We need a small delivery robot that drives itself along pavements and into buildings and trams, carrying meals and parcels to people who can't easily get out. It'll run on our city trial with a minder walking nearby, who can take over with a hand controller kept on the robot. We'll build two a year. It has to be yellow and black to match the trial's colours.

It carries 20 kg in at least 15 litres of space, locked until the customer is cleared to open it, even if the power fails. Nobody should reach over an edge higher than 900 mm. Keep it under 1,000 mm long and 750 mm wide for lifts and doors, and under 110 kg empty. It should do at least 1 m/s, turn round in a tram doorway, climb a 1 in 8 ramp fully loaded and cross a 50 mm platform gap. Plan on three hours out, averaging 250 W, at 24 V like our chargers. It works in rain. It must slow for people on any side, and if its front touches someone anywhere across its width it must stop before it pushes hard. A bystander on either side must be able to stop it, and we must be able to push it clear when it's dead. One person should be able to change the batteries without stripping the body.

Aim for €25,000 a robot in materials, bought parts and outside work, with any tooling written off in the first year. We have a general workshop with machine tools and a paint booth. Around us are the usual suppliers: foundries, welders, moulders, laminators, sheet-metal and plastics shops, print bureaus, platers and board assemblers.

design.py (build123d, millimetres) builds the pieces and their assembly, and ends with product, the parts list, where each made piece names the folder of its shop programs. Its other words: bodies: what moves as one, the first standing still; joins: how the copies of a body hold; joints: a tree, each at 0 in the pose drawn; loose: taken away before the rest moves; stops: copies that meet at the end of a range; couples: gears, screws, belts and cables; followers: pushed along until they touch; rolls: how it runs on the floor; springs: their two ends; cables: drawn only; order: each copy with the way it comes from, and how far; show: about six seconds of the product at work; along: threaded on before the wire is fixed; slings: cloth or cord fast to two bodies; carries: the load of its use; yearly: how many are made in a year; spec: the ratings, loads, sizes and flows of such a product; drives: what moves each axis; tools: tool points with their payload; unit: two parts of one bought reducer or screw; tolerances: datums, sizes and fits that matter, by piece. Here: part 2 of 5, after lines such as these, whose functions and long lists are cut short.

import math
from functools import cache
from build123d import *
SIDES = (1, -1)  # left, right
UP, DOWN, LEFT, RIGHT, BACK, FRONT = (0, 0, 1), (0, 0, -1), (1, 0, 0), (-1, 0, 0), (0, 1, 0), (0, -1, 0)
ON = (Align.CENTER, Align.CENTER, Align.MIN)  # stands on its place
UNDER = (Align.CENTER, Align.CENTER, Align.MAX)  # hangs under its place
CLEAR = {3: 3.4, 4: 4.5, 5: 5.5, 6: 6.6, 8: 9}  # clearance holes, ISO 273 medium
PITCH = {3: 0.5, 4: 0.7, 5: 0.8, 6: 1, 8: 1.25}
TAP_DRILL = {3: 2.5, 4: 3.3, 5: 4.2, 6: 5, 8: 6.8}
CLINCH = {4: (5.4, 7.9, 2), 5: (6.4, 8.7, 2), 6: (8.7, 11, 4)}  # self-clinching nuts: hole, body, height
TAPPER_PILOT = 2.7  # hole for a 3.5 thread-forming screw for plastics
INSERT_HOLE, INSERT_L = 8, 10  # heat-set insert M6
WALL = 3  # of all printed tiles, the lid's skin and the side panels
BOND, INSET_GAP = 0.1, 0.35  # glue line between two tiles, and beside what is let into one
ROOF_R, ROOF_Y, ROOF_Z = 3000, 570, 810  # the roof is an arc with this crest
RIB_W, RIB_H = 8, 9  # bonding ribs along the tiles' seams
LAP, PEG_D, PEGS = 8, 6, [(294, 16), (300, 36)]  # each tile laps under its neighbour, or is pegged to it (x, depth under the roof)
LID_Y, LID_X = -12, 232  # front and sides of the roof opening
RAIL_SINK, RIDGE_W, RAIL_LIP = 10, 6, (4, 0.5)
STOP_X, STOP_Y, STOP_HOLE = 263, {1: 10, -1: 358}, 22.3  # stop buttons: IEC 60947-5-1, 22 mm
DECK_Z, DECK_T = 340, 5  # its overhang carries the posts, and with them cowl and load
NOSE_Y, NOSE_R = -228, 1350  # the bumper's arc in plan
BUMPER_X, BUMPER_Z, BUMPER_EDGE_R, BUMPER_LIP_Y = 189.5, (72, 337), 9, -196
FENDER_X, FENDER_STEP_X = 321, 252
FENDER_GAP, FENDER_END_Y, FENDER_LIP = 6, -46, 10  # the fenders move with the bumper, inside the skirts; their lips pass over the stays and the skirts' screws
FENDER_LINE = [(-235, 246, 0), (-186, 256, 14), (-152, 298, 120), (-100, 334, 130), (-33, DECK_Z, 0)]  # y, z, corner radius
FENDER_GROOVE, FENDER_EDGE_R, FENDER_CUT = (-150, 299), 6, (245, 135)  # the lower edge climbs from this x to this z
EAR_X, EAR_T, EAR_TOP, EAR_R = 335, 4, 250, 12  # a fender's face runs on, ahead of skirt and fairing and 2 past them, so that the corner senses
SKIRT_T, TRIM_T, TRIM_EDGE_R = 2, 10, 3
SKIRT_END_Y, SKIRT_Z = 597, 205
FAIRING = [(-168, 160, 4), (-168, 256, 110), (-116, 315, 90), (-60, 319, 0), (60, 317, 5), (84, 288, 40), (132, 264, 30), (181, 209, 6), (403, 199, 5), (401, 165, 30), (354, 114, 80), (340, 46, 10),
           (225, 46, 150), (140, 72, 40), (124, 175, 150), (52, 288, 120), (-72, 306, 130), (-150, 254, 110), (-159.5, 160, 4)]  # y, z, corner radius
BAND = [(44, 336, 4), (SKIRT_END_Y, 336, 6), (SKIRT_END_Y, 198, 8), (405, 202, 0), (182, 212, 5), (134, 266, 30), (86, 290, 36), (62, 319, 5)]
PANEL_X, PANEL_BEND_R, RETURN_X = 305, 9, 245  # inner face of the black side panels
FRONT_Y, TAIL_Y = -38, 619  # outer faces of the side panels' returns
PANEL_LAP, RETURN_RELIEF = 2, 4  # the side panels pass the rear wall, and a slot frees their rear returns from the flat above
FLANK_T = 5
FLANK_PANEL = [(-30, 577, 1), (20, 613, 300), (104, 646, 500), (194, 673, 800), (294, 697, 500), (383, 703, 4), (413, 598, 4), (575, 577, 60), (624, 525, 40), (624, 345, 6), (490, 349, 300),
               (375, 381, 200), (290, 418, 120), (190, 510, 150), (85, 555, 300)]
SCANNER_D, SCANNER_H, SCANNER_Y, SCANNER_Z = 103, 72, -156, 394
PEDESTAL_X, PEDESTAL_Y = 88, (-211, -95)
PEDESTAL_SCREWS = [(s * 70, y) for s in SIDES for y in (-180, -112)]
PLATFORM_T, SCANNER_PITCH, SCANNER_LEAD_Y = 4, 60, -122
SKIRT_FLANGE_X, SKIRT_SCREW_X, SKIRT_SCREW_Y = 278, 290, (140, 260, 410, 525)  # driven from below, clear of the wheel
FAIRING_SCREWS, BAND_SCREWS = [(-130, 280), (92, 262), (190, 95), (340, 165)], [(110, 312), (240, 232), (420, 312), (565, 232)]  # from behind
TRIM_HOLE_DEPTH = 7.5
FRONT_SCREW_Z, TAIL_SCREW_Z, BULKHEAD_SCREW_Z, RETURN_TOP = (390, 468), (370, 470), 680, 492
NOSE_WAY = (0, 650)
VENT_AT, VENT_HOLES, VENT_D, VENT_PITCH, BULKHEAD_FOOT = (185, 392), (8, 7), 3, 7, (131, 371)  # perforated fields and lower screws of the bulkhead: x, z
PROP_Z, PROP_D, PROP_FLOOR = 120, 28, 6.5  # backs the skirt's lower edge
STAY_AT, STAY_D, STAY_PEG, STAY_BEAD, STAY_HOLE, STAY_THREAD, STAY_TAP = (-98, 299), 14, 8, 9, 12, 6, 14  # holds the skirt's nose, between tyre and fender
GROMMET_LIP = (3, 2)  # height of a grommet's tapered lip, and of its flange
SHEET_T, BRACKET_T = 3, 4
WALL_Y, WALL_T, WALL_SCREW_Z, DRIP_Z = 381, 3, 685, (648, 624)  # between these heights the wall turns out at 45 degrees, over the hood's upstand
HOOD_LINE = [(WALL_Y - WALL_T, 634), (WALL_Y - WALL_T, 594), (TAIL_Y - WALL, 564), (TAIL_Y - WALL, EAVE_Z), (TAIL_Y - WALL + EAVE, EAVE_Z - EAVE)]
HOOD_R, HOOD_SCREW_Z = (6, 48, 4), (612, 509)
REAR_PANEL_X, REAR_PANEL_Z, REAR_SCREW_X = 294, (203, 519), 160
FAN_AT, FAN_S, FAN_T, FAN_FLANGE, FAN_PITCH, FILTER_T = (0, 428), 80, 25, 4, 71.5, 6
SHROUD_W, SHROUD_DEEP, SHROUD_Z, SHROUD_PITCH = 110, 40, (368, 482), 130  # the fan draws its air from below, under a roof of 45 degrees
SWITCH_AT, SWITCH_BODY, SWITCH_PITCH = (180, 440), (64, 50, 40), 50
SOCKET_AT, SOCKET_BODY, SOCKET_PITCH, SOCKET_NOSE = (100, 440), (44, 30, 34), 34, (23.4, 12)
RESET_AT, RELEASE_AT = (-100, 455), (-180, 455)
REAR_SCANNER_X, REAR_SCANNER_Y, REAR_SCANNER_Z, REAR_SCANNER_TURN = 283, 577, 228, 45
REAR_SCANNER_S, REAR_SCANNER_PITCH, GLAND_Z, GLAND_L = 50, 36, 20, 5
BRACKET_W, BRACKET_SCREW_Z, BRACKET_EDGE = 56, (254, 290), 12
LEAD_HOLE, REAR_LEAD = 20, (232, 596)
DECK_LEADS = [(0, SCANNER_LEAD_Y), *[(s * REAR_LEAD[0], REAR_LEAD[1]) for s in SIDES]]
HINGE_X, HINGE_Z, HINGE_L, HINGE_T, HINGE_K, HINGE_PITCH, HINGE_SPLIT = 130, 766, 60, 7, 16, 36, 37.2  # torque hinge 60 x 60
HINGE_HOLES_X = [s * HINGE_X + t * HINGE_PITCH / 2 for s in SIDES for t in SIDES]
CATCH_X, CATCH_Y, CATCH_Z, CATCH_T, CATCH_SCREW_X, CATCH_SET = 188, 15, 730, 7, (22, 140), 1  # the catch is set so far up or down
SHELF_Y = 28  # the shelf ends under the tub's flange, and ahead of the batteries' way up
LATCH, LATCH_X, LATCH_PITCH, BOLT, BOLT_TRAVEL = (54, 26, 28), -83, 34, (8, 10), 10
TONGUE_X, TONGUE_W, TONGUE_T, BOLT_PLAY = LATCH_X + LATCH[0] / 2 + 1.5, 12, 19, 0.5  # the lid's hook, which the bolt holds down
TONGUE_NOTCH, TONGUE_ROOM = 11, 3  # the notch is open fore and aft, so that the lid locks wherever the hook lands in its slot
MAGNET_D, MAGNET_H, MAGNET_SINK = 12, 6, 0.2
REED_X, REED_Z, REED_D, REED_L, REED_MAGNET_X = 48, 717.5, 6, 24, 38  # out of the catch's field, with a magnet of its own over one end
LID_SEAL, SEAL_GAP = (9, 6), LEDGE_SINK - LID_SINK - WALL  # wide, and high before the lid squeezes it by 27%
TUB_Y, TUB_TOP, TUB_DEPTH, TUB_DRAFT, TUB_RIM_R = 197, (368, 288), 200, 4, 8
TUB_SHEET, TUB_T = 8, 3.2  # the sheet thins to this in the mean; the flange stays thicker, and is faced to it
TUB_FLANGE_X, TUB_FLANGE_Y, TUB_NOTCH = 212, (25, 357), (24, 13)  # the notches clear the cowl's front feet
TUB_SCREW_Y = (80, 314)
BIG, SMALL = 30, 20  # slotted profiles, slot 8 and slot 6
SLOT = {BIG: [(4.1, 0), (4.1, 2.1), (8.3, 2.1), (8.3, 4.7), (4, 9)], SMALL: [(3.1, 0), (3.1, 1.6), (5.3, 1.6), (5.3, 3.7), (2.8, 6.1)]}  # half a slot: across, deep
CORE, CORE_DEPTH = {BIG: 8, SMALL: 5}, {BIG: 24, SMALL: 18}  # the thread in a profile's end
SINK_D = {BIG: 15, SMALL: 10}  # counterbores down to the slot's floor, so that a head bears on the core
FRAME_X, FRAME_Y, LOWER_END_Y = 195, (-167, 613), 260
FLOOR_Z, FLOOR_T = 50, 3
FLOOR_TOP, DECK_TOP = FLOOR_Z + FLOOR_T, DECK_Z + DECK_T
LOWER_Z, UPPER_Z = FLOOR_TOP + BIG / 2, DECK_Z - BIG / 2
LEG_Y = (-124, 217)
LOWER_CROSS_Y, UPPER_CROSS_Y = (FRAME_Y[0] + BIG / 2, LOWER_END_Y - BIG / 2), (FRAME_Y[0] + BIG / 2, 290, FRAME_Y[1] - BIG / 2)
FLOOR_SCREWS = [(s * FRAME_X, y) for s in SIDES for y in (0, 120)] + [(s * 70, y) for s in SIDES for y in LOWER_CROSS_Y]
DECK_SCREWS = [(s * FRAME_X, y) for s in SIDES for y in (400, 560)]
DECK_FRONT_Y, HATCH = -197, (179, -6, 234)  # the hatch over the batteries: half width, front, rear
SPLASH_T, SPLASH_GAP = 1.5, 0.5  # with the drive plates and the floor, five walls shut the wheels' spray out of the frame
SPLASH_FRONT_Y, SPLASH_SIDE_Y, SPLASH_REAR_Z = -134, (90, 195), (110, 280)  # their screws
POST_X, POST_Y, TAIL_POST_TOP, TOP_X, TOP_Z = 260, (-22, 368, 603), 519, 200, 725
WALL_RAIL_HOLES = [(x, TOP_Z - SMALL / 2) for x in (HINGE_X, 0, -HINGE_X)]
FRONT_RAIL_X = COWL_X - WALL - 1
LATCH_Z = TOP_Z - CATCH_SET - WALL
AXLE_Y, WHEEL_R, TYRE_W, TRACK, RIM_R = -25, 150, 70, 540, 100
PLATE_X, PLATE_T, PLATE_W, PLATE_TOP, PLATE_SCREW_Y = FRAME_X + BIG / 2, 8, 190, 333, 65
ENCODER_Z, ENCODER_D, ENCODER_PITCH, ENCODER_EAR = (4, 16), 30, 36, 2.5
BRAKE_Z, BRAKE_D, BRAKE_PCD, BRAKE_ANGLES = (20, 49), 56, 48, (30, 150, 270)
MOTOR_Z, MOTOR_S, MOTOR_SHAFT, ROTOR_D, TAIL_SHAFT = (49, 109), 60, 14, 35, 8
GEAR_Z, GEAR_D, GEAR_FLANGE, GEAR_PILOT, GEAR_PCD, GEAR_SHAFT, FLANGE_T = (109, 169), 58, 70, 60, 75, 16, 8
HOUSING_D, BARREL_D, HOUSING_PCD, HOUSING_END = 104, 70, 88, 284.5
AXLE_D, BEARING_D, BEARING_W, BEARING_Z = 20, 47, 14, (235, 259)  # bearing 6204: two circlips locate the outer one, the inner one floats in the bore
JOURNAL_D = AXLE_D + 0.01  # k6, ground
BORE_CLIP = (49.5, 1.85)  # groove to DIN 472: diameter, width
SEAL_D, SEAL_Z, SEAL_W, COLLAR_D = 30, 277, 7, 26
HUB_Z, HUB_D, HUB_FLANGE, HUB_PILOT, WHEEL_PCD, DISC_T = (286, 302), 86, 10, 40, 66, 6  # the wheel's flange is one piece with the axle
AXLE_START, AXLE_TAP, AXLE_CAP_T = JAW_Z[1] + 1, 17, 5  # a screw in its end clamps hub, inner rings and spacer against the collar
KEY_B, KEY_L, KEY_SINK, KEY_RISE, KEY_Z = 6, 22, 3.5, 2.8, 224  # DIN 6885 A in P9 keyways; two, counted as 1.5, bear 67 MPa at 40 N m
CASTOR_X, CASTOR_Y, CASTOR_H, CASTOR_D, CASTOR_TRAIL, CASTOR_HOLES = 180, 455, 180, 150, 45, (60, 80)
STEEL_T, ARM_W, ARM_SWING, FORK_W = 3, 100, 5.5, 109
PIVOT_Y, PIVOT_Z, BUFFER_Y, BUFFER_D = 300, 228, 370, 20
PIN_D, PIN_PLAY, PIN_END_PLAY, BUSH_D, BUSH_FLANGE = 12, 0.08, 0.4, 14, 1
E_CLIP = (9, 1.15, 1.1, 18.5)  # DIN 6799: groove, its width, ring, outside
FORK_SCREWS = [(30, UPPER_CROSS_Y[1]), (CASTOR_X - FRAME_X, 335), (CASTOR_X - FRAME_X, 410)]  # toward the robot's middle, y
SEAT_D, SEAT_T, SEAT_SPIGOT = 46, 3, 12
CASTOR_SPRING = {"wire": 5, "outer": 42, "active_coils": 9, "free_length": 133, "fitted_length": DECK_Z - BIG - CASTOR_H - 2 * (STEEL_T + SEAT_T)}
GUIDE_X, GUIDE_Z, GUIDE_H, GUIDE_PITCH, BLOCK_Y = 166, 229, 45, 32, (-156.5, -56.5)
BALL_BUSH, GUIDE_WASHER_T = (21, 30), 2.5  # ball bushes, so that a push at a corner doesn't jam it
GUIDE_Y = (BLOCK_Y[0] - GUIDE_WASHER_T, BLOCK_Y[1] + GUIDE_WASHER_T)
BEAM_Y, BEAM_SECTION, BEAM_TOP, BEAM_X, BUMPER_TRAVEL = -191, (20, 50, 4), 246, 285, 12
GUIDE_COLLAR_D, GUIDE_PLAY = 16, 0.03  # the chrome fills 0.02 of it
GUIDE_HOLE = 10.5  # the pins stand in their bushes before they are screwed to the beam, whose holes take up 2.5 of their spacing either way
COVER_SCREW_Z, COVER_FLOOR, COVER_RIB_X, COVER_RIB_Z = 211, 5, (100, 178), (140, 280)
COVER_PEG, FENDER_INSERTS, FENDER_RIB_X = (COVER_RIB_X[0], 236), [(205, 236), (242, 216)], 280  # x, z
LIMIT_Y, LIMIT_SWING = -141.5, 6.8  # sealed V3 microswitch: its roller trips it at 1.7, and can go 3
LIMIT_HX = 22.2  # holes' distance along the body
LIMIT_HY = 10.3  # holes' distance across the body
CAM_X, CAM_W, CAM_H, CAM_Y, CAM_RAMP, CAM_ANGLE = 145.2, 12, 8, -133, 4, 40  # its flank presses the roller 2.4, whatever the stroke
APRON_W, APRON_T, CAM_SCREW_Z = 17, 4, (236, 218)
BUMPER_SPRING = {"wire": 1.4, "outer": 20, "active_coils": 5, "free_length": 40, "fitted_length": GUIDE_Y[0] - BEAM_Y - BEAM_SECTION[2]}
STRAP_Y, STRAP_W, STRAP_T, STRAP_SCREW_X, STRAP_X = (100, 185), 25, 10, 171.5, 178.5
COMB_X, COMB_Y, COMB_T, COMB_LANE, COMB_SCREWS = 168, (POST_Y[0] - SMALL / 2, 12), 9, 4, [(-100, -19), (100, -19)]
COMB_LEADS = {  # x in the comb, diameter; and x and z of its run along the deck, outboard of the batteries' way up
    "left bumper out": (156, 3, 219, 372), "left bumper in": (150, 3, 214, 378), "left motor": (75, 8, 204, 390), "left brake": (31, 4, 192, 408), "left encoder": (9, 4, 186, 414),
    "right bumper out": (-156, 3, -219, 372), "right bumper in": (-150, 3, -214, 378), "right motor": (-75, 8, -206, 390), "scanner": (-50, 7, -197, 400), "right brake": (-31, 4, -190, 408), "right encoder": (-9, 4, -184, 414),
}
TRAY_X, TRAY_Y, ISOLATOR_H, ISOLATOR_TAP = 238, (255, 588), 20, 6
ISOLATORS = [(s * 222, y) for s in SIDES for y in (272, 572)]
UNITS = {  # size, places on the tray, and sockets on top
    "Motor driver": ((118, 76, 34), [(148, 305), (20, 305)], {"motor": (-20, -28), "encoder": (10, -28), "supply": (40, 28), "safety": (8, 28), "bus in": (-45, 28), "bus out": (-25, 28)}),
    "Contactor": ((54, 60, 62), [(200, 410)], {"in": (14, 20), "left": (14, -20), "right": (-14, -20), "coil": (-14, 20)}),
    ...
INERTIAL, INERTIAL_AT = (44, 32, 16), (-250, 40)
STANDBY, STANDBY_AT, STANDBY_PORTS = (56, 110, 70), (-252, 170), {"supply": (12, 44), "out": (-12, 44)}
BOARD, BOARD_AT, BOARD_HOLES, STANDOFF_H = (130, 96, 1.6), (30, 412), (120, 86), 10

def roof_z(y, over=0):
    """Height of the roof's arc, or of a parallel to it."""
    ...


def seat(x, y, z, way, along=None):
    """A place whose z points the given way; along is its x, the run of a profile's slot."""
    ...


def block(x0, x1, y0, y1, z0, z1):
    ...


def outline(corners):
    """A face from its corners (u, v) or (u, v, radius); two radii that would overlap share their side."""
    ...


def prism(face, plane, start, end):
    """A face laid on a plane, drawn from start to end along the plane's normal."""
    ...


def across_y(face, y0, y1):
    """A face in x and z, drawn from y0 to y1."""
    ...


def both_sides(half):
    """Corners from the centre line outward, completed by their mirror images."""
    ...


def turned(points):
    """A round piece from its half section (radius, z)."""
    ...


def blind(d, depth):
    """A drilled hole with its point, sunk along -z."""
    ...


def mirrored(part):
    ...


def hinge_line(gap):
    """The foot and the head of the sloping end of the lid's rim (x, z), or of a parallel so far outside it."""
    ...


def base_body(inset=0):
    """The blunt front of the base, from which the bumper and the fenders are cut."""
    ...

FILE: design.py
def insert_bosses(points):
    """Bosses that bear on the bumper's beam, for the screws that come through it from behind or for pegs."""
    with BuildPart() as bosses:
        with Locations(*[seat(x, BEAM_Y, z, BACK) for x, z in points]):
            Cylinder(INSERT_HOLE, 50, align=UNDER)
    return bosses.part


def make_bumper_cover():
    """Two pegs place it on the beam and two screws hold it from the front, so that it goes on last."""
    low, high = BUMPER_Z
    screws = [seat(s * GUIDE_X, BEAM_Y, COVER_SCREW_Z, FRONT) for s in SIDES]
    with BuildPart() as room:
        add(base_body(WALL))
        add(block(WALL - BUMPER_X, BUMPER_X - WALL, -300, 0, 0, 400), mode=Mode.INTERSECT)
    with BuildPart() as ribs:  # the lowest lands on the frame just after the guides' stops
        add(block(1 - BUMPER_X, BUMPER_X - 1, -300, FRAME_Y[0] - BUMPER_TRAVEL - 1, low, low + WALL))
        for z in COVER_RIB_Z:
            add(block(1 - BUMPER_X, BUMPER_X - 1, -300, BUMPER_LIP_Y, z - WALL / 2, z + WALL / 2))
        for x in [s * x for s in SIDES for x in COVER_RIB_X]:
            add(block(x - WALL / 2, x + WALL / 2, -300, BEAM_Y, low, high))
        add(insert_bosses(COVER_PEGS))
        with Locations(*screws):
            Cylinder(7.5, 50, align=ON)
        add(base_body(WALL / 2), mode=Mode.INTERSECT)
    with BuildPart() as cover:
        add(base_body())
        add(block(-BUMPER_X, BUMPER_X, -300, BUMPER_LIP_Y, 0, 400), mode=Mode.INTERSECT)
        add(room.part, mode=Mode.SUBTRACT)
        add(ribs.part)
        with Locations(*[screw * Pos(0, 0, COVER_FLOOR) for screw in screws]):
            Cylinder(5.2, 40, align=ON, mode=Mode.SUBTRACT)
            Cylinder(CLEAR[5] / 2, COVER_FLOOR, align=UNDER, mode=Mode.SUBTRACT)
        with Locations(*[seat(x, BEAM_Y, z, BACK) for x, z in COVER_PEGS]):
            add(turned([(0, 0), (PEG_D / 2 - 0.3, 0), (PEG_D / 2 - 0.3, RIB_W - 1), (PEG_D / 2 - 1.3, RIB_W), (0, RIB_W)]))
    return cover.part


def fender_arch(inset=0):
    """The fender's curve over the wheel, in y and z."""
    arch = outline([*FENDER_LINE, (0, DECK_Z), (0, 0), (FENDER_LINE[0][0], 0)])
    return Face(arch.outer_wire().offset_2d(-inset)) if inset else arch


def fender_body(inset=0):
    """The left fender as one solid: high beside the bumper, and curved over the wheel outside the step."""
    inner = BUMPER_X + 1 + inset
    with BuildPart() as low:
        add(prism(fender_arch(inset), Plane.YZ, FENDER_STEP_X - 10, FENDER_X - FENDER_GAP - inset))
        fillet([e for e in low.faces().sort_by(Axis.X)[-1].edges() if e.bounding_box().min.Z > WHEEL_R], FENDER_EDGE_R - inset)
        with BuildSketch(Plane.XY.offset(BUMPER_Z[0] - inset)):
            with Locations((0, NOSE_Y + NOSE_R)):
                Circle(NOSE_R - inset)
            with Locations((0, FENDER_LINE[-1][0] + inset)):
                Rectangle(700, 300, align=(Align.CENTER, Align.MAX), mode=Mode.INTERSECT)
        extrude(amount=300, mode=Mode.INTERSECT)
    with BuildPart() as step:
        add(across_y(outline([(inner, 0), (FENDER_STEP_X - inset, 0), (FENDER_STEP_X - inset, BUMPER_Z[1] + 0.5 - inset, 10 - inset), (inner, BUMPER_Z[1] + 0.5 - inset)]), -300, 10))
        add(base_body(inset), mode=Mode.INTERSECT)
        add(low.part)
    return step.part


def nose_wall(thickness, face):
    """So much of a wall along the bumper's arc as lies behind a face in x and z."""
    with BuildPart() as wall:
        with BuildSketch():
            with Locations((0, NOSE_Y + NOSE_R)):
                Circle(NOSE_R)
                Circle(NOSE_R - thickness, mode=Mode.SUBTRACT)
        extrude(amount=DECK_Z)
        add(across_y(face, -300, 0), mode=Mode.INTERSECT)
    return wall.part


@cache
def make_left_fender():
    """It hangs on the bumper's beam, and its ear is the robot's corner, so that the whole front senses."""
    (low, high), side = BUMPER_Z, FENDER_X - FENDER_GAP
    with BuildPart() as room:
        add(fender_body(WALL))
        for x in (*[x for x, _ in FENDER_INSERTS], FENDER_RIB_X):  # ribs that bear on the beam
            add(block(x - WALL / 2, x + WALL / 2, -300, BEAM_Y, 0, 400), mode=Mode.SUBTRACT)
        add(insert_bosses(FENDER_INSERTS), mode=Mode.SUBTRACT)
    with BuildPart() as opening:  # the wheel goes on through here
        add(prism(fender_arch(FENDER_LIP), Plane.YZ, side - 2 * WALL, EAR_X))
        add(block(0, EAR_X, BEAM_Y + FENDER_LIP, 0, 0, 400), mode=Mode.INTERSECT)
    with BuildPart() as ear:
        add(nose_wall(EAR_T, outline([(side - WALL, low), (EAR_X, low), (EAR_X, EAR_TOP, EAR_R), (side - WALL, EAR_TOP)])))
        fillet(ear.edges().filter_by(Axis.Z).group_by(Axis.X)[-1].sort_by(Axis.Y)[0], EAR_T / 2)
        add(nose_wall(2 * WALL, outline([(FENDER_INSERTS[0][0], low), (side, low), (side, EAR_TOP - WALL), (FENDER_INSERTS[0][0], EAR_TOP - WALL)])))  # the face is doubled from the beam to the ear
    with BuildPart() as fender:
        add(fender_body())
        add(room.part, mode=Mode.SUBTRACT)
        add(opening.part, mode=Mode.SUBTRACT)
        add(ear.part)
        add(block(0, 400, FENDER_END_Y, 0, 0, 400), mode=Mode.SUBTRACT)
        add(block(0, FRAME_X, BEAM_Y, 0, 0, high - WALL + 0.5), mode=Mode.SUBTRACT)  # clears the beam
        add(block(0, PLATE_X + SPLASH_T + 1, FRAME_Y[0] - BUMPER_TRAVEL - 3, 0, 0, 400), mode=Mode.SUBTRACT)  # clears the frame
        add(block(0, PLATE_X + PLATE_T + 4, FRAME_Y[0] - BUMPER_TRAVEL - 3, 0, 0, PLATE_TOP + 2), mode=Mode.SUBTRACT)  # clears the drive plate
        add(across_y(outline([(FENDER_CUT[0], low - 1), (EAR_X + 1, low - 1), (EAR_X + 1, FENDER_CUT[1])]), -300, 0), mode=Mode.SUBTRACT)
        with Locations(seat(FENDER_STEP_X, *FENDER_GROOVE, LEFT)):
            Cylinder(2.5, 80, align=ON, mode=Mode.SUBTRACT)
        with Locations(*[seat(x, BEAM_Y, z, BACK) for x, z in FENDER_INSERTS]):
            Cylinder(INSERT_HOLE / 2, INSERT_L + 2, align=UNDER, mode=Mode.SUBTRACT)
    return fender.part


def make_right_fender():
    return mirrored(make_left_fender())


def make_skirt_prop():
    """A hollow post from the frame to the back of the skirt; the key reaches its screw through it."""
    length = FENDER_X - PLATE_X - SPLASH_T
    return turned([(CLEAR[6] / 2, 0), (PROP_D / 2, 0), (PROP_D / 2 - 3, length, 1), (8, length), (8, PROP_FLOOR), (CLEAR[6] / 2, PROP_FLOOR)])


STAY_L, STAY_GRIP = FENDER_X - PLATE_X - PLATE_T - GROMMET_LIP[1], PLATE_T + sum(GROMMET_LIP)  # from the skirt to the grommet, and through it
STAY = [(STAY_D / 2, 0), (STAY_D / 2, STAY_L), (STAY_PEG / 2, STAY_L), (STAY_PEG / 2, STAY_L + STAY_GRIP), (STAY_BEAD / 2, STAY_L + STAY_GRIP + 1), (STAY_BEAD / 2, STAY_L + STAY_GRIP + 2),
        (STAY_PEG / 2 - 1, STAY_L + STAY_GRIP + 6)]


def make_skirt_stay():
    """Screwed onto a stud in the skirt. Its bead plugs through a grommet in the drive plate, and its shoulder takes a push from the side."""
    with BuildPart() as stay:
        add(turned([(0, 0), *STAY, (0, STAY[-1][1])]))
        with Locations(seat(0, 0, 0, DOWN)):
            add(tapped(STAY_THREAD, STAY_TAP), mode=Mode.SUBTRACT)
    return stay.part


def make_pedestal():
    with BuildPart() as pedestal:
        with BuildSketch():
            add(pedestal_plan())
            offset(amount=-WALL, mode=Mode.SUBTRACT)
            with Locations(*PEDESTAL_SCREWS):
                Circle(7)
            for x, y in PEDESTAL_SCREWS:
                with Locations((math.copysign(PEDESTAL_X - 10, x), y)):
                    Rectangle(16, WALL)
            with Locations(*PEDESTAL_SCREWS):
                Circle(CLEAR[5] / 2, mode=Mode.SUBTRACT)
        extrude(amount=SCANNER_Z - PLATFORM_T - DECK_TOP)
    return pedestal.part


def pedestal_plan():
    front, rear = PEDESTAL_Y
    return outline([(0, front - 2, 500), (PEDESTAL_X, front + 3, 8), (PEDESTAL_X, rear, 8), (-PEDESTAL_X, rear, 8), (-PEDESTAL_X, front + 3, 8)])


def make_scanner_platform():
    with BuildPart() as platform:
        with BuildSketch():
            add(pedestal_plan())
            with Locations(*PEDESTAL_SCREWS, *[(s * SCANNER_PITCH / 2, SCANNER_Y) for s in SIDES]):
                Circle(CLEAR[5] / 2, mode=Mode.SUBTRACT)
            with Locations((0, SCANNER_LEAD_Y)):
                Circle(10, mode=Mode.SUBTRACT)
        extrude(amount=PLATFORM_T)
    return platform.part


def folded(line, thickness, *radii):
    """The section of a bent sheet: line runs along one face, the sheet lies to its left, and the bends have these inner radii, or all the one."""
    points = [Vector(*p) for p in line]
    ways = [(b - a).normalized() for a, b in zip(points, points[1:])]
    normals = [Vector(-w.Y, w.X) for w in ways]
    near, far = [(*line[0], 0)], [(*tuple(points[0] + normals[0] * thickness)[:2], 0)]
    for point, a, b, radius in zip(points[1:-1], normals, normals[1:], radii * len(line)):
        left = a.cross(b).Z > 0
        near.append((point.X, point.Y, radius + thickness * left))
        far.append((*tuple(point + (a + b) * (thickness / (1 + a.dot(b))))[:2], radius + thickness * (not left)))
    return outline([*near, (*line[-1], 0), (*tuple(points[-1] + normals[-1] * thickness)[:2], 0), *far[::-1]])


@cache
def make_left_skirt():
    outer, front = FENDER_X + SKIRT_T, FENDER_LINE[-1][0] + 3
    edge = [(-165, 140, 20), (-166, 256, 14), (-142, 296, 120), (-96, 331, 100), (front, 331, 2), (front, DECK_Z + 5), (SKIRT_END_Y - 2, DECK_Z + 5), (SKIRT_END_Y - 2, SKIRT_Z - 3, 8), (398, SKIRT_Z - 3, 5), (396, 167, 30),
            (350, 117, 80), (336, 52, 8), (170, 62, 100), (40, 108, 200), (-120, 104, 60)]
    with BuildPart() as skirt:
        add(across_y(folded([(outer, 40), (outer, DECK_Z), (SKIRT_FLANGE_X, DECK_Z)], SKIRT_T, SKIRT_T), -200, 620))
        add(prism(outline(edge), Plane.YZ, 200, 400), mode=Mode.INTERSECT)
        with Locations(*[(SKIRT_SCREW_X, y, DECK_Z) for y in SKIRT_SCREW_Y]):
            Hole(CLEAR[5] / 2, SKIRT_T)
        with Locations(*[seat(outer, y, z, LEFT) for y, z in FAIRING_SCREWS + BAND_SCREWS]):
            Hole(CLEAR[4] / 2, SKIRT_T)
        with Locations(seat(outer, *STAY_AT, LEFT)):
            Hole(STAY_THREAD / 2, SKIRT_T)
    return skirt.part


def make_right_skirt():
    return mirrored(make_left_skirt())


def trim(corners, screws):
    """A routed plate for the left skirt, with a rounded outer edge and blind holes behind."""
    back = FENDER_X + SKIRT_T
    with BuildPart() as plate:
        with BuildSketch(Plane.YZ.offset(back)):
            add(outline(corners))
        extrude(amount=TRIM_T)
        fillet(plate.faces().sort_by(Axis.X)[-1].edges(), TRIM_EDGE_R)
        with Locations(*[seat(back, y, z, RIGHT) for y, z in screws]):
            add(blind(TAPPER_PILOT, TRIM_HOLE_DEPTH), mode=Mode.SUBTRACT)
    return plate.part


@cache
def make_left_fairing():
    return trim(FAIRING, FAIRING_SCREWS)


def make_right_fairing():
    return mirrored(make_left_fairing())


@cache
def make_left_band():
    return trim(BAND, BAND_SCREWS)


def make_right_band():
    return mirrored(make_left_band())


@cache
def make_left_side_panel():
    """Behind, its edge laps the rear wall and follows the hood's curve, which shuts the electrical bay's corners against rain."""
    outer, low, bend = PANEL_X + WALL, DECK_Z + 1, PANEL_BEND_R + WALL
    wall, root, over = WALL_Y + PANEL_LAP, TAIL_Y - bend - RETURN_RELIEF, RETURN_TOP + RETURN_RELIEF
    plan = [(RETURN_X, FRONT_Y), (outer, FRONT_Y), (outer, TAIL_Y), (RETURN_X, TAIL_Y)]
    edge = [(FRONT_Y - 5, low), (FRONT_Y - 5, 642), (-10, 642, 10), (60, 684, 200), (190, 722, 400), (wall, 751, 5), (wall, 695, 20), (409, 594, 3), (TAIL_Y, HOOD_LINE[2][1] + WALL, HOOD_R[1] + WALL),
            (TAIL_Y, over, 2), (root, over, 1.5), (root, RETURN_TOP, 1.5), (TAIL_Y + 5, RETURN_TOP), (TAIL_Y + 5, low)]
    with BuildPart() as panel:
        add(prism(folded(plan, WALL, PANEL_BEND_R), Plane.XY, low, RETURN_TOP))
        add(prism(folded(plan[:-1], WALL, PANEL_BEND_R), Plane.XY, RETURN_TOP, 760))
        add(prism(outline(edge), Plane.YZ, 200, 400), mode=Mode.INTERSECT)
        with Locations(*[seat(POST_X, FRONT_Y, z, FRONT) for z in FRONT_SCREW_Z], *[seat(POST_X, TAIL_Y, z, BACK) for z in TAIL_SCREW_Z]):
            Hole(CLEAR[6] / 2, WALL)
    return panel.part


def make_right_side_panel():
    return mirrored(make_left_side_panel())


def make_flank_panel():
    with BuildPart() as panel:
        with BuildSketch(Plane.YZ):
            add(outline(FLANK_PANEL))
        extrude(amount=FLANK_T)
    return panel.part


def make_bulkhead():
    with BuildPart() as bulkhead:
        with BuildSketch(Plane.XZ.offset(-FRONT_Y - 2 * WALL)):
            add(outline([(s * (POST_X + 14), z, 4) for s, z in ((1, DECK_TOP + 0.5), (1, TOP_Z - SMALL - 4), (-1, TOP_Z - SMALL - 4), (-1, DECK_TOP + 0.5))]))
            with Locations(*[(s * POST_X, z) for s in SIDES for z in (*FRONT_SCREW_Z, BULKHEAD_SCREW_Z)]):
                Circle(CLEAR[6] / 2, mode=Mode.SUBTRACT)
            with Locations(*pair((0, BULKHEAD_FOOT[1]), 2 * BULKHEAD_FOOT[0])):
                Circle(CLEAR[4] / 2, mode=Mode.SUBTRACT)
            with Locations(NOSE_WAY):  # for the leads of camera and lamp, and the cooling air
                SlotOverall(110, 44, mode=Mode.SUBTRACT)
            with Locations(*pair((0, VENT_AT[1]), 2 * VENT_AT[0])):
                with GridLocations(VENT_PITCH, VENT_PITCH, *VENT_HOLES):
                    Circle(VENT_D / 2, mode=Mode.SUBTRACT)
        extrude(amount=WALL)
    return bulkhead.part


def make_rear_wall():
    """Closes the cowl behind, carries the lid's hinges and meets its seal; its lower edge drips onto the hood."""
    edge, front, (bend, drip) = PANEL_X - 1, WALL_Y - WALL_T, DRIP_Z
    shoulder, (foot, head) = roof_z(front) - RAIL_SINK - WALL - 1, hinge_line(SEAL_GAP)
    with BuildPart() as wall:
        add(prism(folded([(front, ROOF_Z), (front, bend), (front + bend - drip, drip)], WALL_T, WALL_T), Plane.YZ, -edge, edge))
        add(across_y(outline(both_sides([(edge, drip - 5), (edge, shoulder, 12), (LID_X - 1, shoulder), (LID_X - 1, head[1]), (*head, 2), (*foot, 2)])), front - 5, front + 50), mode=Mode.INTERSECT)
        with Locations(*[seat(x, WALL_Y, z, BACK) for x, z in pair((0, WALL_SCREW_Z), 2 * POST_X) + WALL_RAIL_HOLES]):
            Hole(CLEAR[5] / 2, WALL_T)
        with Locations(*[seat(x, WALL_Y, HINGE_Z - HINGE_PITCH / 2, BACK) for x in HINGE_HOLES_X]):
            Hole(CLINCH[6][0] / 2, WALL_T)
    return wall.part


def make_rear_hood():
    """The service cover over the electronics. Its upstand goes under the rear wall; what runs off its sides falls past the deck's edge, and the rest off its eave."""
    with BuildPart() as hood:
        add(prism(folded(HOOD_LINE, WALL, *HOOD_R), Plane.YZ, 1 - PANEL_X, PANEL_X - 1))
        with Locations(*[seat(s * POST_X, WALL_Y, HOOD_SCREW_Z[0], BACK) for s in SIDES], *[seat(s * POST_X, TAIL_Y, HOOD_SCREW_Z[1], BACK) for s in SIDES]):
            Hole(CLEAR[6] / 2, WALL)
    return hood.part


# ---------------------------------------------------------------- frame
def profile_section(size):
    half = size / 2
    slot = [(-u, half - deep) for u, deep in SLOT[size]] + [(u, half - deep) for u, deep in SLOT[size][::-1]]
    side = [(-half, half, 1.5), *slot]
    turned = lambda c, k: (*((c[0], c[1]), (c[1], -c[0]), (-c[0], -c[1]), (-c[1], c[0]))[k], *c[2:])
    return [turned(c, k) for k in range(4) for c in side]


def cross_holes(stations, way, sunk=True):
    """Holes for the frame's screws, drilled from the face that looks the given way, and counterbored unless a plate lies under the head."""
    return [(z, way, sunk) for z in stations]


def rail_holes(cross_members):
    return cross_holes([y - FRAME_Y[0] for y in cross_members], LEFT) + cross_holes([y - FRAME_Y[0] for y in LEG_Y], BACK, False)


def top_holes(half, way):
    return cross_holes([half + s * TOP_X for s in SIDES], way) + cross_holes([half + s * POST_X for s in SIDES], BACK)


MEMBERS = {  # profile, length, cross holes, tapped ends
    "Lower rail": (BIG, LOWER_END_Y - FRAME_Y[0], rail_holes(LOWER_CROSS_Y), False),
    "Upper rail": (BIG, FRAME_Y[1] - FRAME_Y[0], rail_holes(UPPER_CROSS_Y), False),
    "Cross member": (BIG, 2 * FRAME_X - BIG, [], True),
    "Frame upright": (BIG, UPPER_Z - LOWER_Z - BIG, [], True),
    "Post": (SMALL, TOP_Z - SMALL - DECK_TOP, [], True),
    "Tail post": (SMALL, TAIL_POST_TOP - DECK_TOP, [], True),
    "Top side rail": (SMALL, POST_Y[1] - POST_Y[0] - SMALL, [], True),
    "Top front rail": (SMALL, 2 * FRONT_RAIL_X, top_holes(FRONT_RAIL_X, RIGHT), True),
    "Top rear rail": (SMALL, 2 * POST_X + SMALL, top_holes(POST_X + SMALL / 2, LEFT), False),
}
SINK = {size: slot[-1][1] for size, slot in SLOT.items()}


@cache
def member(name):
    size, length, holes, tapped = MEMBERS[name]
    thread = CORE[size]
    with BuildPart() as bar:
        with BuildSketch():
            add(outline(profile_section(size)))
            Circle(TAP_DRILL[thread] / 2, mode=Mode.SUBTRACT)
        extrude(amount=length)
        for z, way, sunk in holes:
            with Locations(seat(way[0] * size / 2, way[1] * size / 2, z, way)):
                Hole(CLEAR[thread] / 2, size)
                if sunk:
                    Hole(SINK_D[size] / 2, SINK[size])
        if tapped:
            with Locations((0, 0, 0), (0, 0, length)):
                Cylinder(thread / 2, 2 * CORE_DEPTH[size], mode=Mode.SUBTRACT)
    return bar.part


def make_lower_rail():
    return member("Lower rail")


def make_upper_rail():
    return member("Upper rail")


def make_cross_member():
    return member("Cross member")


def make_frame_upright():
    return member("Frame upright")


def make_post():
    return member("Post")


def make_tail_post():
    return member("Tail post")


def make_top_side_rail():
    return member("Top side rail")


def make_top_front_rail():
    return member("Top front rail")


def make_top_rear_rail():
    return member("Top rear rail")


def pierced(face, thickness, holes, windows=()):
    """A flat sheet with round holes, given as {diameter: places}, and windows."""
    with BuildPart() as sheet:
        with BuildSketch():
            add(face)
            for d, places in holes.items():
                with Locations(*places):
                    Circle(d / 2, mode=Mode.SUBTRACT)
            for window in windows:
                add(window, mode=Mode.SUBTRACT)
        extrude(amount=thickness)
    return sheet.part


def oblong(x0, x1, y0, y1, radius):
    return outline([(x0, y0, radius), (x1, y0, radius), (x1, y1, radius), (x0, y1, radius)])


LEG_HOLES = [(s * FRAME_X, y) for s in SIDES for y in LEG_Y]
STRAP_HOLES = [(s * STRAP_SCREW_X, y) for y in STRAP_Y for s in SIDES]
POST_HOLES = [(s * POST_X, y) for y in POST_Y for s in SIDES]
SKIRT_HOLES = [(s * SKIRT_SCREW_X, y) for s in SIDES for y in SKIRT_SCREW_Y]


def feet(size, at=(0, 0)):
    """The two tapped holes under a cased unit."""
    return [(at[0] + s * (size[0] / 2 - 8), at[1] + s * (size[1] / 2 - 8)) for s in SIDES]

UNIT_HOLES = [hole for size, places, _ in UNITS.values() for at in places for hole in feet(size, at)]
DECK_UNIT_HOLES = feet(INERTIAL, INERTIAL_AT) + feet(STANDBY, STANDBY_AT)
STANDOFF_HOLES = [(BOARD_AT[0] + s * BOARD_HOLES[0] / 2, BOARD_AT[1] + t * BOARD_HOLES[1] / 2) for s in SIDES for t in SIDES]


def make_floor_plate():
    drains = [(s * 90, y) for s in SIDES for y in (-100, 5)]
    return pierced(oblong(-PLATE_X, PLATE_X, FRAME_Y[0], LOWER_END_Y, 6), FLOOR_T, {CLEAR[8]: LEG_HOLES, CLEAR[6]: FLOOR_SCREWS, CLINCH[6][0]: STRAP_HOLES, 12: drains})


def make_deck_plate():
    front, edge = POST_Y[0] - SMALL / 2, PANEL_X - 1
    plan = outline(both_sides([(PLATE_X, DECK_FRONT_Y, 5), (PLATE_X, front, 8), (edge, front, 10), (edge, FRAME_Y[1], 10)]))
    holes = {CLEAR[8]: LEG_HOLES, CLEAR[6]: DECK_SCREWS + ISOLATORS, CLEAR[5]: POST_HOLES, CLEAR[4]: DECK_UNIT_HOLES, CLINCH[5][0]: PEDESTAL_SCREWS + COMB_SCREWS + SKIRT_HOLES, LEAD_HOLE: DECK_LEADS}
    return pierced(plan, DECK_T, holes, [oblong(-HATCH[0] - 1, HATCH[0] + 1, *HATCH[1:], 4)])


def make_electronics_tray():
    return pierced(oblong(-TRAY_X, TRAY_X, *TRAY_Y, 8), SHEET_T, {CLEAR[6]: ISOLATORS, CLEAR[4]: UNIT_HOLES, CLEAR[3]: STANDOFF_HOLES})


def pair(at, pitch):
    return [(at[0] + s * pitch / 2, at[1]) for s in SIDES]


FAN_HOLES = [(FAN_AT[0] + s * FAN_PITCH / 2, FAN_AT[1] + t * FAN_PITCH / 2) for s in SIDES for t in SIDES]
PANEL_UNIT_HOLES = pair(SWITCH_AT, SWITCH_PITCH) + pair(SOCKET_AT, SOCKET_PITCH)
BRACKET_HOLES = [(s * REAR_SCANNER_X, z) for s in SIDES for z in BRACKET_SCREW_Z]
SHROUD_HOLES = pair(FAN_AT, SHROUD_PITCH)


def make_rear_panel():
    """Drawn in the robot's x and z."""
    holes = {CLEAR[5]: [(s * POST_X, z) for s in SIDES for z in (*TAIL_SCREW_Z, HOOD_SCREW_Z[1])] + BRACKET_HOLES, CLEAR[6]: pair((0, UPPER_Z), 2 * REAR_SCREW_X), CLEAR[4]: FAN_HOLES + PANEL_UNIT_HOLES,
             CLINCH[5][0]: SHROUD_HOLES, FAN_S - 4: [FAN_AT], 32: [SWITCH_AT], 24: [SOCKET_AT], STOP_HOLE: [RESET_AT, RELEASE_AT]}
    return pierced(oblong(-REAR_PANEL_X, REAR_PANEL_X, *REAR_PANEL_Z, 6), SHEET_T, holes)


def make_fan_shroud():
    """Shut on top, behind and at both sides, and open below; drawn in the robot's y and z."""
    (low, top), front, half = SHROUD_Z, FRAME_Y[1] + SHEET_T, SHROUD_W / 2
    section = lambda inset: outline([(front, low), (front + SHROUD_DEEP - inset, low), (front + SHROUD_DEEP - inset, top - SHROUD_DEEP - inset * math.tan(math.pi / 8), 20 - inset), (front, top - inset * math.sqrt(2))])
    with BuildPart() as shroud:
        add(prism(section(0), Plane.YZ, -half, half))
        with BuildSketch(Plane.XZ.offset(-front)):
            with Locations(FAN_AT):
                SlotCenterToCenter(SHROUD_PITCH, 18)
            with Locations(*SHROUD_HOLES):
                Circle(CLEAR[5] / 2, mode=Mode.SUBTRACT)
        extrude(amount=-WALL)
        add(prism(section(WALL), Plane.YZ, WALL - half, half - WALL), mode=Mode.SUBTRACT)
    return shroud.part


def make_scanner_bracket():
    """An angle inside the rear panel, under which a rear scanner hangs; its four holes serve either side. Drawn in the robot's y and z."""
    back, tip, top, half = FRAME_Y[1], REAR_SCANNER_Y - BRACKET_W / 2, BRACKET_SCREW_Z[1] + BRACKET_EDGE, BRACKET_W / 2
    with BuildPart() as bracket:
        add(prism(folded([(tip - 5, REAR_SCANNER_Z), (back, REAR_SCANNER_Z), (back, top + 5)], BRACKET_T, BRACKET_T), Plane.YZ, -half - 5, half + 5))
        add(prism(outline(both_sides([(half, back + 5), (half, tip, BRACKET_EDGE)])), Plane.XY, 0, top + 5), mode=Mode.INTERSECT)
        add(across_y(outline(both_sides([(half, 0), (half, BRACKET_SCREW_Z[0] - BRACKET_EDGE), (BRACKET_EDGE, top, 6)])), tip - 5, back + 5), mode=Mode.INTERSECT)
        with Locations(*[seat(0, back, z, BACK) for z in BRACKET_SCREW_Z]):
            Hole(CLINCH[5][0] / 2, BRACKET_T)
        with Locations(Location((0, REAR_SCANNER_Y, REAR_SCANNER_Z + BRACKET_T), (0, 0, REAR_SCANNER_TURN))):
            with PolarLocations(REAR_SCANNER_PITCH / 2, 4):
                Hole(CLEAR[4] / 2, BRACKET_T)
    return bracket.part


SPLASH_END_Y = LEG_Y[1] + BIG / 2
FRONT_SPLASH_HOLES, SIDE_SPLASH_HOLES = ([(y, z) for y in stations for z in (LOWER_Z, UPPER_Z)] for stations in ([SPLASH_FRONT_Y], SPLASH_SIDE_Y))
REAR_SPLASH_HOLES = [(s * FRAME_X, z) for s in SIDES for z in SPLASH_REAR_Z]


def make_front_splash_wall():
    """Between a tyre and the bumper's guide and switch, notched for the beam; drawn in the robot's y and z."""
    front, rear, notch = FRAME_Y[0], AXLE_Y - PLATE_W / 2 - SPLASH_GAP, BEAM_Y + BEAM_SECTION[0] + BUMPER_TRAVEL + 3
    low, high = BEAM_TOP - BEAM_SECTION[2] - 4, BEAM_TOP + 4
    edge = [(front, FLOOR_TOP, 3), (rear, FLOOR_TOP, 3), (rear, PLATE_TOP, 3), (front, PLATE_TOP, 3), (front, high, 2), (notch, high, 2), (notch, low, 2), (front, low, 2)]
    return pierced(outline(edge), SPLASH_T, {CLEAR[6]: FRONT_SPLASH_HOLES})


def make_side_splash_wall():
    """Between a tyre and the batteries; drawn in the robot's y and z."""
    return pierced(oblong(AXLE_Y + PLATE_W / 2 + SPLASH_GAP, SPLASH_END_Y, FLOOR_TOP, PLATE_TOP, 3), SPLASH_T, {CLEAR[6]: SIDE_SPLASH_HOLES + [(LEG_Y[1], PROP_Z)]})


def make_rear_splash_wall():
    """Between the castors and the batteries; drawn in the robot's x and z."""
    low, top, under, inside = FLOOR_TOP + BIG + SPLASH_GAP, DECK_Z - SPLASH_GAP, DECK_Z - BIG - SPLASH_GAP, FRAME_X - BIG / 2 - SPLASH_GAP
    return pierced(outline(both_sides([(PLATE_X, low, 3), (PLATE_X, under, 3), (inside, under, 1), (inside, top, 3)])), SPLASH_T, {CLEAR[6]: REAR_SPLASH_HOLES})


def make_cable_comb():
    """Keeps the leads off the hatch's front edge and takes their pull: each is pressed in through a narrow throat. Its lugs hold the bulkhead's foot."""
    lugs = [seat(x, COMB_Y[0], z - DECK_TOP, FRONT) for x, z in pair((0, BULKHEAD_FOOT[1]), 2 * BULKHEAD_FOOT[0])]
    with BuildPart() as comb:
        with BuildSketch():
            add(oblong(-COMB_X, COMB_X, *COMB_Y, 4))
            for x, d, *_ in COMB_LEADS.values():
                with Locations((x, COMB_LANE)):
                    Circle(d / 2 + 0.1, mode=Mode.SUBTRACT)
                    Rectangle(0.8 * d, 20, align=(Align.CENTER, Align.MIN), mode=Mode.SUBTRACT)
            with Locations(*COMB_SCREWS):
                Circle(CLEAR[5] / 2, mode=Mode.SUBTRACT)
        extrude(amount=COMB_T)
        for lug in lugs:
            x, y, z = lug.position
            add(block(x - 6, x + 6, y, y + 12, COMB_T, z + 6))
        with Locations(*lugs):
            Hole(TAPPER_PILOT / 2, 12)
    return comb.part


def tub_plug(grow=0):
    """The inside of the cargo tub, or a parallel to it, hanging from a plate of the flange's size."""
    slope = math.tan(math.radians(TUB_DRAFT))
    with BuildPart() as plug:
        with BuildSketch(Plane.XY.offset(-grow)):
            RectangleRounded(*(size + 2 * (grow - TUB_T - grow * slope) for size in TUB_TOP), 60 + grow - grow * slope)
        extrude(amount=-TUB_DEPTH, taper=TUB_DRAFT)
        fillet(plug.edges().group_by(Axis.Z)[0], 40 + grow)
        add(block(-TUB_FLANGE_X, TUB_FLANGE_X, *(y - TUB_Y for y in TUB_FLANGE_Y), -grow, 20))
        fillet([e for e in plug.edges() if abs(e.center().Z + grow) < 0.01 and abs(e.center().X) < TUB_TOP[0] / 2 + 1 and abs(e.center().Y) < TUB_TOP[1] / 2 + 1], TUB_RIM_R - grow)
    return plug.part


TUB_HOLES = [(s * TOP_X, y - TUB_Y) for s in SIDES for y in TUB_SCREW_Y]


def make_cargo_tub():
    with BuildPart() as tub:
        add(tub_plug(TUB_T))
        add(tub_plug(), mode=Mode.SUBTRACT)
        with BuildSketch():
            with Locations(*pair((0, TUB_FLANGE_Y[0] - TUB_Y), 2 * TUB_FLANGE_X)):
                RectangleRounded(2 * TUB_NOTCH[0], 2 * TUB_NOTCH[1], 4)
        extrude(amount=-TUB_T, mode=Mode.SUBTRACT)
        with Locations(*TUB_HOLES):
            Hole(CLEAR[6] / 2, TUB_T)
    return tub.part


CATCH_SCREWS = [(s * x, TOP_Z - SMALL / 2) for s in SIDES for x in CATCH_SCREW_X]
LATCH_SCREWS = pair((LATCH_X, CATCH_Y), LATCH_PITCH)


def make_catch_block():
    """The lid lands on it, and its slots set the squeeze of the seal. It carries the latch, and its shelf closes the gap ahead of the tub."""
    front, rear, low, top = POST_Y[0] + SMALL / 2, CATCH_Y + TONGUE_W / 2 + TONGUE_ROOM, TOP_Z - SMALL + 1, LATCH_Z + WALL
    cheeks = (LATCH_X - LATCH[0] / 2 - 1, TONGUE_X + TONGUE_T + 2)
    with BuildPart() as catch:
        section = [(front, low), (front + CATCH_T, low), (front + CATCH_T, LATCH_Z), (SHELF_Y, LATCH_Z), (SHELF_Y, top), (front + WALL, top), (front + WALL, CATCH_Z + 9), (front, CATCH_Z + 9)]
        add(prism(outline(section), Plane.YZ, -CATCH_X, CATCH_X))
        add(block(-12, 12, front, rear, low, CATCH_Z))
        add(block(REED_X - REED_L / 2, REED_X + REED_L / 2, front, rear, low + 6, top))
        add(block(cheeks[0] - 5, cheeks[1] + 5, front, rear, low, CATCH_Z))
        add(block(*cheeks, front + CATCH_T, SHELF_Y, low, LATCH_Z), mode=Mode.SUBTRACT)
        add(block(TONGUE_X - 2, cheeks[1], CATCH_Y - TONGUE_W / 2 - TONGUE_ROOM - 5, rear, low, CATCH_Z), mode=Mode.SUBTRACT)  # the hook swings forward as it rises
        with Locations(*[(x, y, CATCH_Z) for x, y in LATCH_SCREWS]):
            Hole(CLEAR[4] / 2, CATCH_Z - LATCH_Z)
        with Locations((0, CATCH_Y, CATCH_Z)):
            Hole(MAGNET_D / 2 + BOND, MAGNET_H + MAGNET_SINK)
        with Locations(seat(REED_X, CATCH_Y, REED_Z, LEFT)):
            Cylinder(REED_D / 2 + BOND, REED_L, mode=Mode.SUBTRACT)
        with BuildSketch(Plane.XZ.offset(-front)):
            with Locations(*CATCH_SCREWS):
                SlotCenterToCenter(2 * CATCH_SET, CLEAR[5], rotation=90)
        extrude(amount=-CATCH_T, mode=Mode.SUBTRACT)
    return catch.part


# ---------------------------------------------------------------- drives
def ring(inner, outer, z0, z1):
    return turned([(inner / 2, z0), (outer / 2, z0), (outer / 2, z1), (inner / 2, z1)])


def circle_of(diameter, angles):
    return [(diameter / 2 * math.cos(math.radians(a)), diameter / 2 * math.sin(math.radians(a))) for a in angles]


SQUARE, DIAGONAL = (0, 90, 180, 270), (45, 135, 225, 315)
PLATE_RAIL_HOLES = [(s * PLATE_SCREW_Y, z - WHEEL_R) for s in SIDES for z in (LOWER_Z, UPPER_Z)]


def make_drive_plate():
    """Either face may look outward; the hole for the skirt's stay lies ahead."""
    holes = {BARREL_D: [(0, 0)], CLEAR[8]: circle_of(HOUSING_PCD, DIAGONAL), CLEAR[6]: PLATE_RAIL_HOLES, STAY_HOLE: [(STAY_AT[0] - AXLE_Y, STAY_AT[1] - WHEEL_R)]}
    return pierced(oblong(-PLATE_W / 2, PLATE_W / 2, FLOOR_TOP - WHEEL_R, PLATE_TOP - WHEEL_R, 3), PLATE_T, holes)


CLIP_Z = BEARING_Z[1] + BEARING_W
GROOVE_Z = (BEARING_Z[1] - BORE_CLIP[1], CLIP_Z)
HOUSING_OUTSIDE = [(BARREL_D / 2 - 1, HOUSING_END), (BARREL_D / 2 - 0.02, HOUSING_END - 1), (BARREL_D / 2 - 0.02, PLATE_X), (HOUSING_D / 2 - 1, PLATE_X), (HOUSING_D / 2, PLATE_X - 1),
                   (HOUSING_D / 2, GEAR_Z[1] + 1), (HOUSING_D / 2 - 1, GEAR_Z[1])]
HOUSING_CHAMBER = [(GEAR_PILOT / 2 + 0.5, GEAR_Z[1]), (GEAR_PILOT / 2, GEAR_Z[1] + 0.5), (GEAR_PILOT / 2, BEARING_Z[0] - 1), (BEARING_D / 2 + 0.5, BEARING_Z[0] - 1), (BEARING_D / 2, BEARING_Z[0] - 0.5)]
HOUSING_SEAT = [(BEARING_D / 2, HOUSING_END - 1), (BEARING_D / 2 + 0.4, HOUSING_END)]
HOUSING_TAPS = {8: 16, 6: 14}  # thread, and its depth


def tapped(thread, depth):
    """A blind tapped hole, sunk along -z."""
    core, drilled = TAP_DRILL[thread] / 2, depth + 3 * PITCH[thread]
    return turned([(0, 0), (thread / 2, 0), (thread / 2, -depth), (core, -depth), (core, -drilled), (0, -drilled - 0.6 * core)])


def make_bearing_housing():
    with BuildPart() as housing:
        add(turned(HOUSING_OUTSIDE + HOUSING_CHAMBER + HOUSING_SEAT))
        for z in GROOVE_Z:
            add(ring(BEARING_D - 1, BORE_CLIP[0], z, z + BORE_CLIP[1]), mode=Mode.SUBTRACT)
        with Locations(*[(x, y, PLATE_X) for x, y in circle_of(HOUSING_PCD, DIAGONAL)]):
            add(tapped(8, HOUSING_TAPS[8]), mode=Mode.SUBTRACT)
        with Locations(*[seat(x, y, GEAR_Z[1], DOWN) for x, y in circle_of(GEAR_PCD, SQUARE)]):
            add(tapped(6, HOUSING_TAPS[6]), mode=Mode.SUBTRACT)
    return housing.part


SPACER = (AXLE_D + 0.2, COLLAR_D, BEARING_Z[1] - BEARING_Z[0] - BEARING_W)  # between the inner rings: bore, outside, length


def make_bearing_spacer():
    return ring(*SPACER[:2], 0, SPACER[2])


AXLE_STEM = [(AXLE_D / 2 - 1, AXLE_START), (JOURNAL_D / 2, AXLE_START + 1), (JOURNAL_D / 2, CLIP_Z), (COLLAR_D / 2, CLIP_Z), (COLLAR_D / 2, CLIP_Z + 1), (SEAL_D / 2, SEAL_Z + 1), (SEAL_D / 2, HUB_Z[0] - 1),
             (SEAL_D / 2 + 1, HUB_Z[0]), (HUB_D / 2 - 0.5, HUB_Z[0]), (HUB_D / 2, HUB_Z[0] + 0.5)]
AXLE_FLANGE = [(HUB_D / 2, HUB_Z[0] + HUB_FLANGE - 0.5), (HUB_D / 2 - 0.5, HUB_Z[0] + HUB_FLANGE), (HUB_PILOT / 2 - 0.04, HUB_Z[0] + HUB_FLANGE), (HUB_PILOT / 2 - 0.04, HUB_Z[1] - 0.8), (HUB_PILOT / 2 - 0.8, HUB_Z[1])]
KEY_SEATS = [seat(s * (AXLE_D / 2 - KEY_SINK), 0, KEY_Z, (s, 0, 0), UP) for s in SIDES]


def make_axle():
    with BuildPart() as axle:
        add(turned([(0, AXLE_START), *AXLE_STEM, *AXLE_FLANGE, (0, HUB_Z[1])]))
        with Locations(seat(0, 0, AXLE_START, DOWN)):
            add(tapped(8, AXLE_TAP), mode=Mode.SUBTRACT)
        with Locations(*[(x, y, HUB_Z[0] + HUB_FLANGE) for x, y in circle_of(WHEEL_PCD, DIAGONAL)]):
            Hole(4, HUB_FLANGE)
        with BuildSketch(*map(Plane, KEY_SEATS)):
            SlotOverall(KEY_L, KEY_B)
        extrude(amount=KEY_B, mode=Mode.SUBTRACT)
    return axle.part


AXLE_CAP = (CLEAR[8], COLLAR_D, AXLE_CAP_T)  # bore, outside, length


def make_axle_cap():
    return ring(*AXLE_CAP[:2], 0, AXLE_CAP[2])


def keyway(bore, width, rise, z0, z1):
    return block(0, bore / 2 + rise, -width / 2, width / 2, z0, z1)


def make_encoder_plate():
    holes = {CLEAR[3]: circle_of(BRAKE_PCD, BRAKE_ANGLES), 3: circle_of(ENCODER_PITCH, (0, 180)), TAIL_SHAFT + 4: [(0, 0)]}
    return pierced(Circle(BRAKE_D / 2 + 1).face(), BRAKE_Z[0] - ENCODER_Z[1], holes)


# ---------------------------------------------------------------- castor suspension and bumper
def channel(width, web_z, way, edge):
    """A folded steel U along y: its web's outer face at web_z, its cheeks rising (way 1) or hanging (-1) to the edge given."""
    half, tip = way * width / 2, web_z + way * 150
    with BuildPart() as piece:
        add(across_y(folded([(-half, tip), (-half, web_z), (half, web_z), (half, tip)], STEEL_T, STEEL_T), 200, 600))
        add(prism(outline(edge), Plane.YZ, -100, 100), mode=Mode.INTERSECT)
    return piece.part


def make_castor_arm():
    front, rear, low = PIVOT_Y - 22, CASTOR_Y + 55, CASTOR_H - 5
    drop = (BUFFER_Y - PIVOT_Y) * math.sin(math.radians(ARM_SWING))
    window = oblong(BUFFER_Y - BUFFER_D / 2 - 2, BUFFER_Y + BUFFER_D / 2 + 2, PIVOT_Z - BUFFER_D / 2 - drop, PIVOT_Z + BUFFER_D / 2, 6)
    with BuildPart() as arm:
        add(channel(ARM_W, CASTOR_H, 1, [(front, low), (rear, low), (rear, CASTOR_H + 26, 8), (BUFFER_Y + 22, PIVOT_Z + 22, 20), (front, PIVOT_Z + 22, 20)]))
        add(prism(window, Plane.YZ, -100, 100), mode=Mode.SUBTRACT)
        with Locations(seat(0, PIVOT_Y, PIVOT_Z, LEFT)):
            Cylinder(BUSH_D / 2, ARM_W, mode=Mode.SUBTRACT)
        with Locations((0, CASTOR_Y, CASTOR_H + STEEL_T)):
            Hole(SEAT_SPIGOT / 2, STEEL_T)
            with GridLocations(*CASTOR_HOLES, 2, 2):
                Hole(CLEAR[8] / 2, STEEL_T)
    return arm.part


def make_castor_bracket():
    top, front, rear = DECK_Z - BIG, PIVOT_Y - 26, CASTOR_Y + 30
    with BuildPart() as bracket:
        add(channel(FORK_W, top, -1, [(front, top + 5), (front, PIVOT_Z - 17, 16), (BUFFER_Y + 20, PIVOT_Z - 17, 16), (rear, top - 26, 8), (rear, top + 5)]))
        with Locations(*[seat(0, y, PIVOT_Z, LEFT) for y in (PIVOT_Y, BUFFER_Y)]):
            Cylinder(PIN_D / 2, FORK_W, mode=Mode.SUBTRACT)
        with Locations((0, CASTOR_Y, top)):
            Hole(SEAT_SPIGOT / 2, STEEL_T)
        with Locations(*[(s * x, y, top) for s in SIDES for x, y in FORK_SCREWS]):
            Hole(CLEAR[6] / 2, STEEL_T)
    return bracket.part


def pin_end(r, z):
    """From the groove for an E-clip, which begins at z, out to the pin's chamfered end."""
    groove, width, *_ = E_CLIP
    return [(r, z), (groove / 2, z), (groove / 2, z + width), (r, z + width), (r, z + 3.5), (r - 0.8, z + 4.3), (0, z + 4.3)]


PIVOT_R, GUIDE_R = (PIN_D - PIN_PLAY) / 2, (PIN_D - GUIDE_PLAY) / 2
PIVOT_PIN = [(0, -3), (8, -3), (8, 0), (PIVOT_R, 0), *pin_end(PIVOT_R, FORK_W + PIN_END_PLAY)]
GUIDE_SHOULDER = BUMPER_SPRING["fitted_length"] - BUMPER_TRAVEL
GUIDE_PIN = [(0, 0), (GUIDE_COLLAR_D / 2, 0), (GUIDE_COLLAR_D / 2, GUIDE_SHOULDER), (GUIDE_R, GUIDE_SHOULDER), *pin_end(GUIDE_R, GUIDE_Y[1] - BEAM_Y - BEAM_SECTION[2])]
GUIDE_TAP = 14
SPRING_SEAT = [(0, -STEEL_T), (SEAT_SPIGOT / 2 - 0.4, -STEEL_T), (SEAT_SPIGOT / 2 + 0.04, -STEEL_T + 0.5), (SEAT_SPIGOT / 2 + 0.04, 0), (SEAT_D / 2, 0), (SEAT_D / 2, SEAT_T), (15, SEAT_T), (15, 12), (13, 18), (0, 18)]


def make_pivot_pin():
    return turned(PIVOT_PIN)


def make_guide_pin():
    with BuildPart() as pin:
        add(turned(GUIDE_PIN))
        with Locations(seat(0, 0, 0, DOWN)):
            add(tapped(8, GUIDE_TAP), mode=Mode.SUBTRACT)
    return pin.part


def make_spring_seat():
    """Its spigot holds it only until the spring is in."""
    return turned(SPRING_SEAT)


def coil(spring):
    return ring(spring["outer"] - 2 * spring["wire"], spring["outer"], 0, spring["fitted_length"])


def make_castor_spring():
    return coil(CASTOR_SPRING)


def make_bumper_spring():
    return coil(BUMPER_SPRING)


GUIDE_W = 2 * (FRAME_X - BIG / 2 - GUIDE_X)
LIMIT_SCREWS = {side: [(side * s * LIMIT_HY / 2, LIMIT_Y + s * LIMIT_HX / 2) for s in SIDES] for side in SIDES}  # the right switch lies on its other face
LIMIT_TAP = 7
CAM_SCREWS = [(s * CAM_X, z) for s in SIDES for z in CAM_SCREW_Z]
FENDER_SCREWS = [(s * x, z) for s in SIDES for x, z in FENDER_INSERTS]
COVER_PEGS = pair((0, COVER_PEG[1]), 2 * COVER_PEG[0])
COVER_SCREWS, GUIDE_HOLES = (pair((0, z), 2 * GUIDE_X) for z in (COVER_SCREW_Z, GUIDE_Z))
BEAM_HOLES = {GUIDE_HOLE: GUIDE_HOLES, CLINCH[5][0]: COVER_SCREWS, CLEAR[6]: FENDER_SCREWS + COVER_PEGS}


def make_guide_block():
    """Drawn about its bore, in the robot's y."""
    with BuildPart() as guide:
        add(block(-GUIDE_W / 2, GUIDE_W / 2, *BLOCK_Y, -GUIDE_H / 2, GUIDE_H / 2))
        with Locations(seat(0, BLOCK_Y[0], 0, FRONT)):
            CounterSinkHole(BALL_BUSH[0] / 2, BALL_BUSH[0] / 2 + 0.4, counter_sink_angle=90)
        with Locations(*[seat(0, LEG_Y[0], s * GUIDE_PITCH / 2, LEFT) for s in SIDES]):
            Cylinder(CLEAR[6] / 2, GUIDE_W, mode=Mode.SUBTRACT)
        with Locations(*[(x, y, GUIDE_H / 2) for side in SIDES for x, y in LIMIT_SCREWS[side]]):
            add(tapped(3, LIMIT_TAP), mode=Mode.SUBTRACT)
    return guide.part
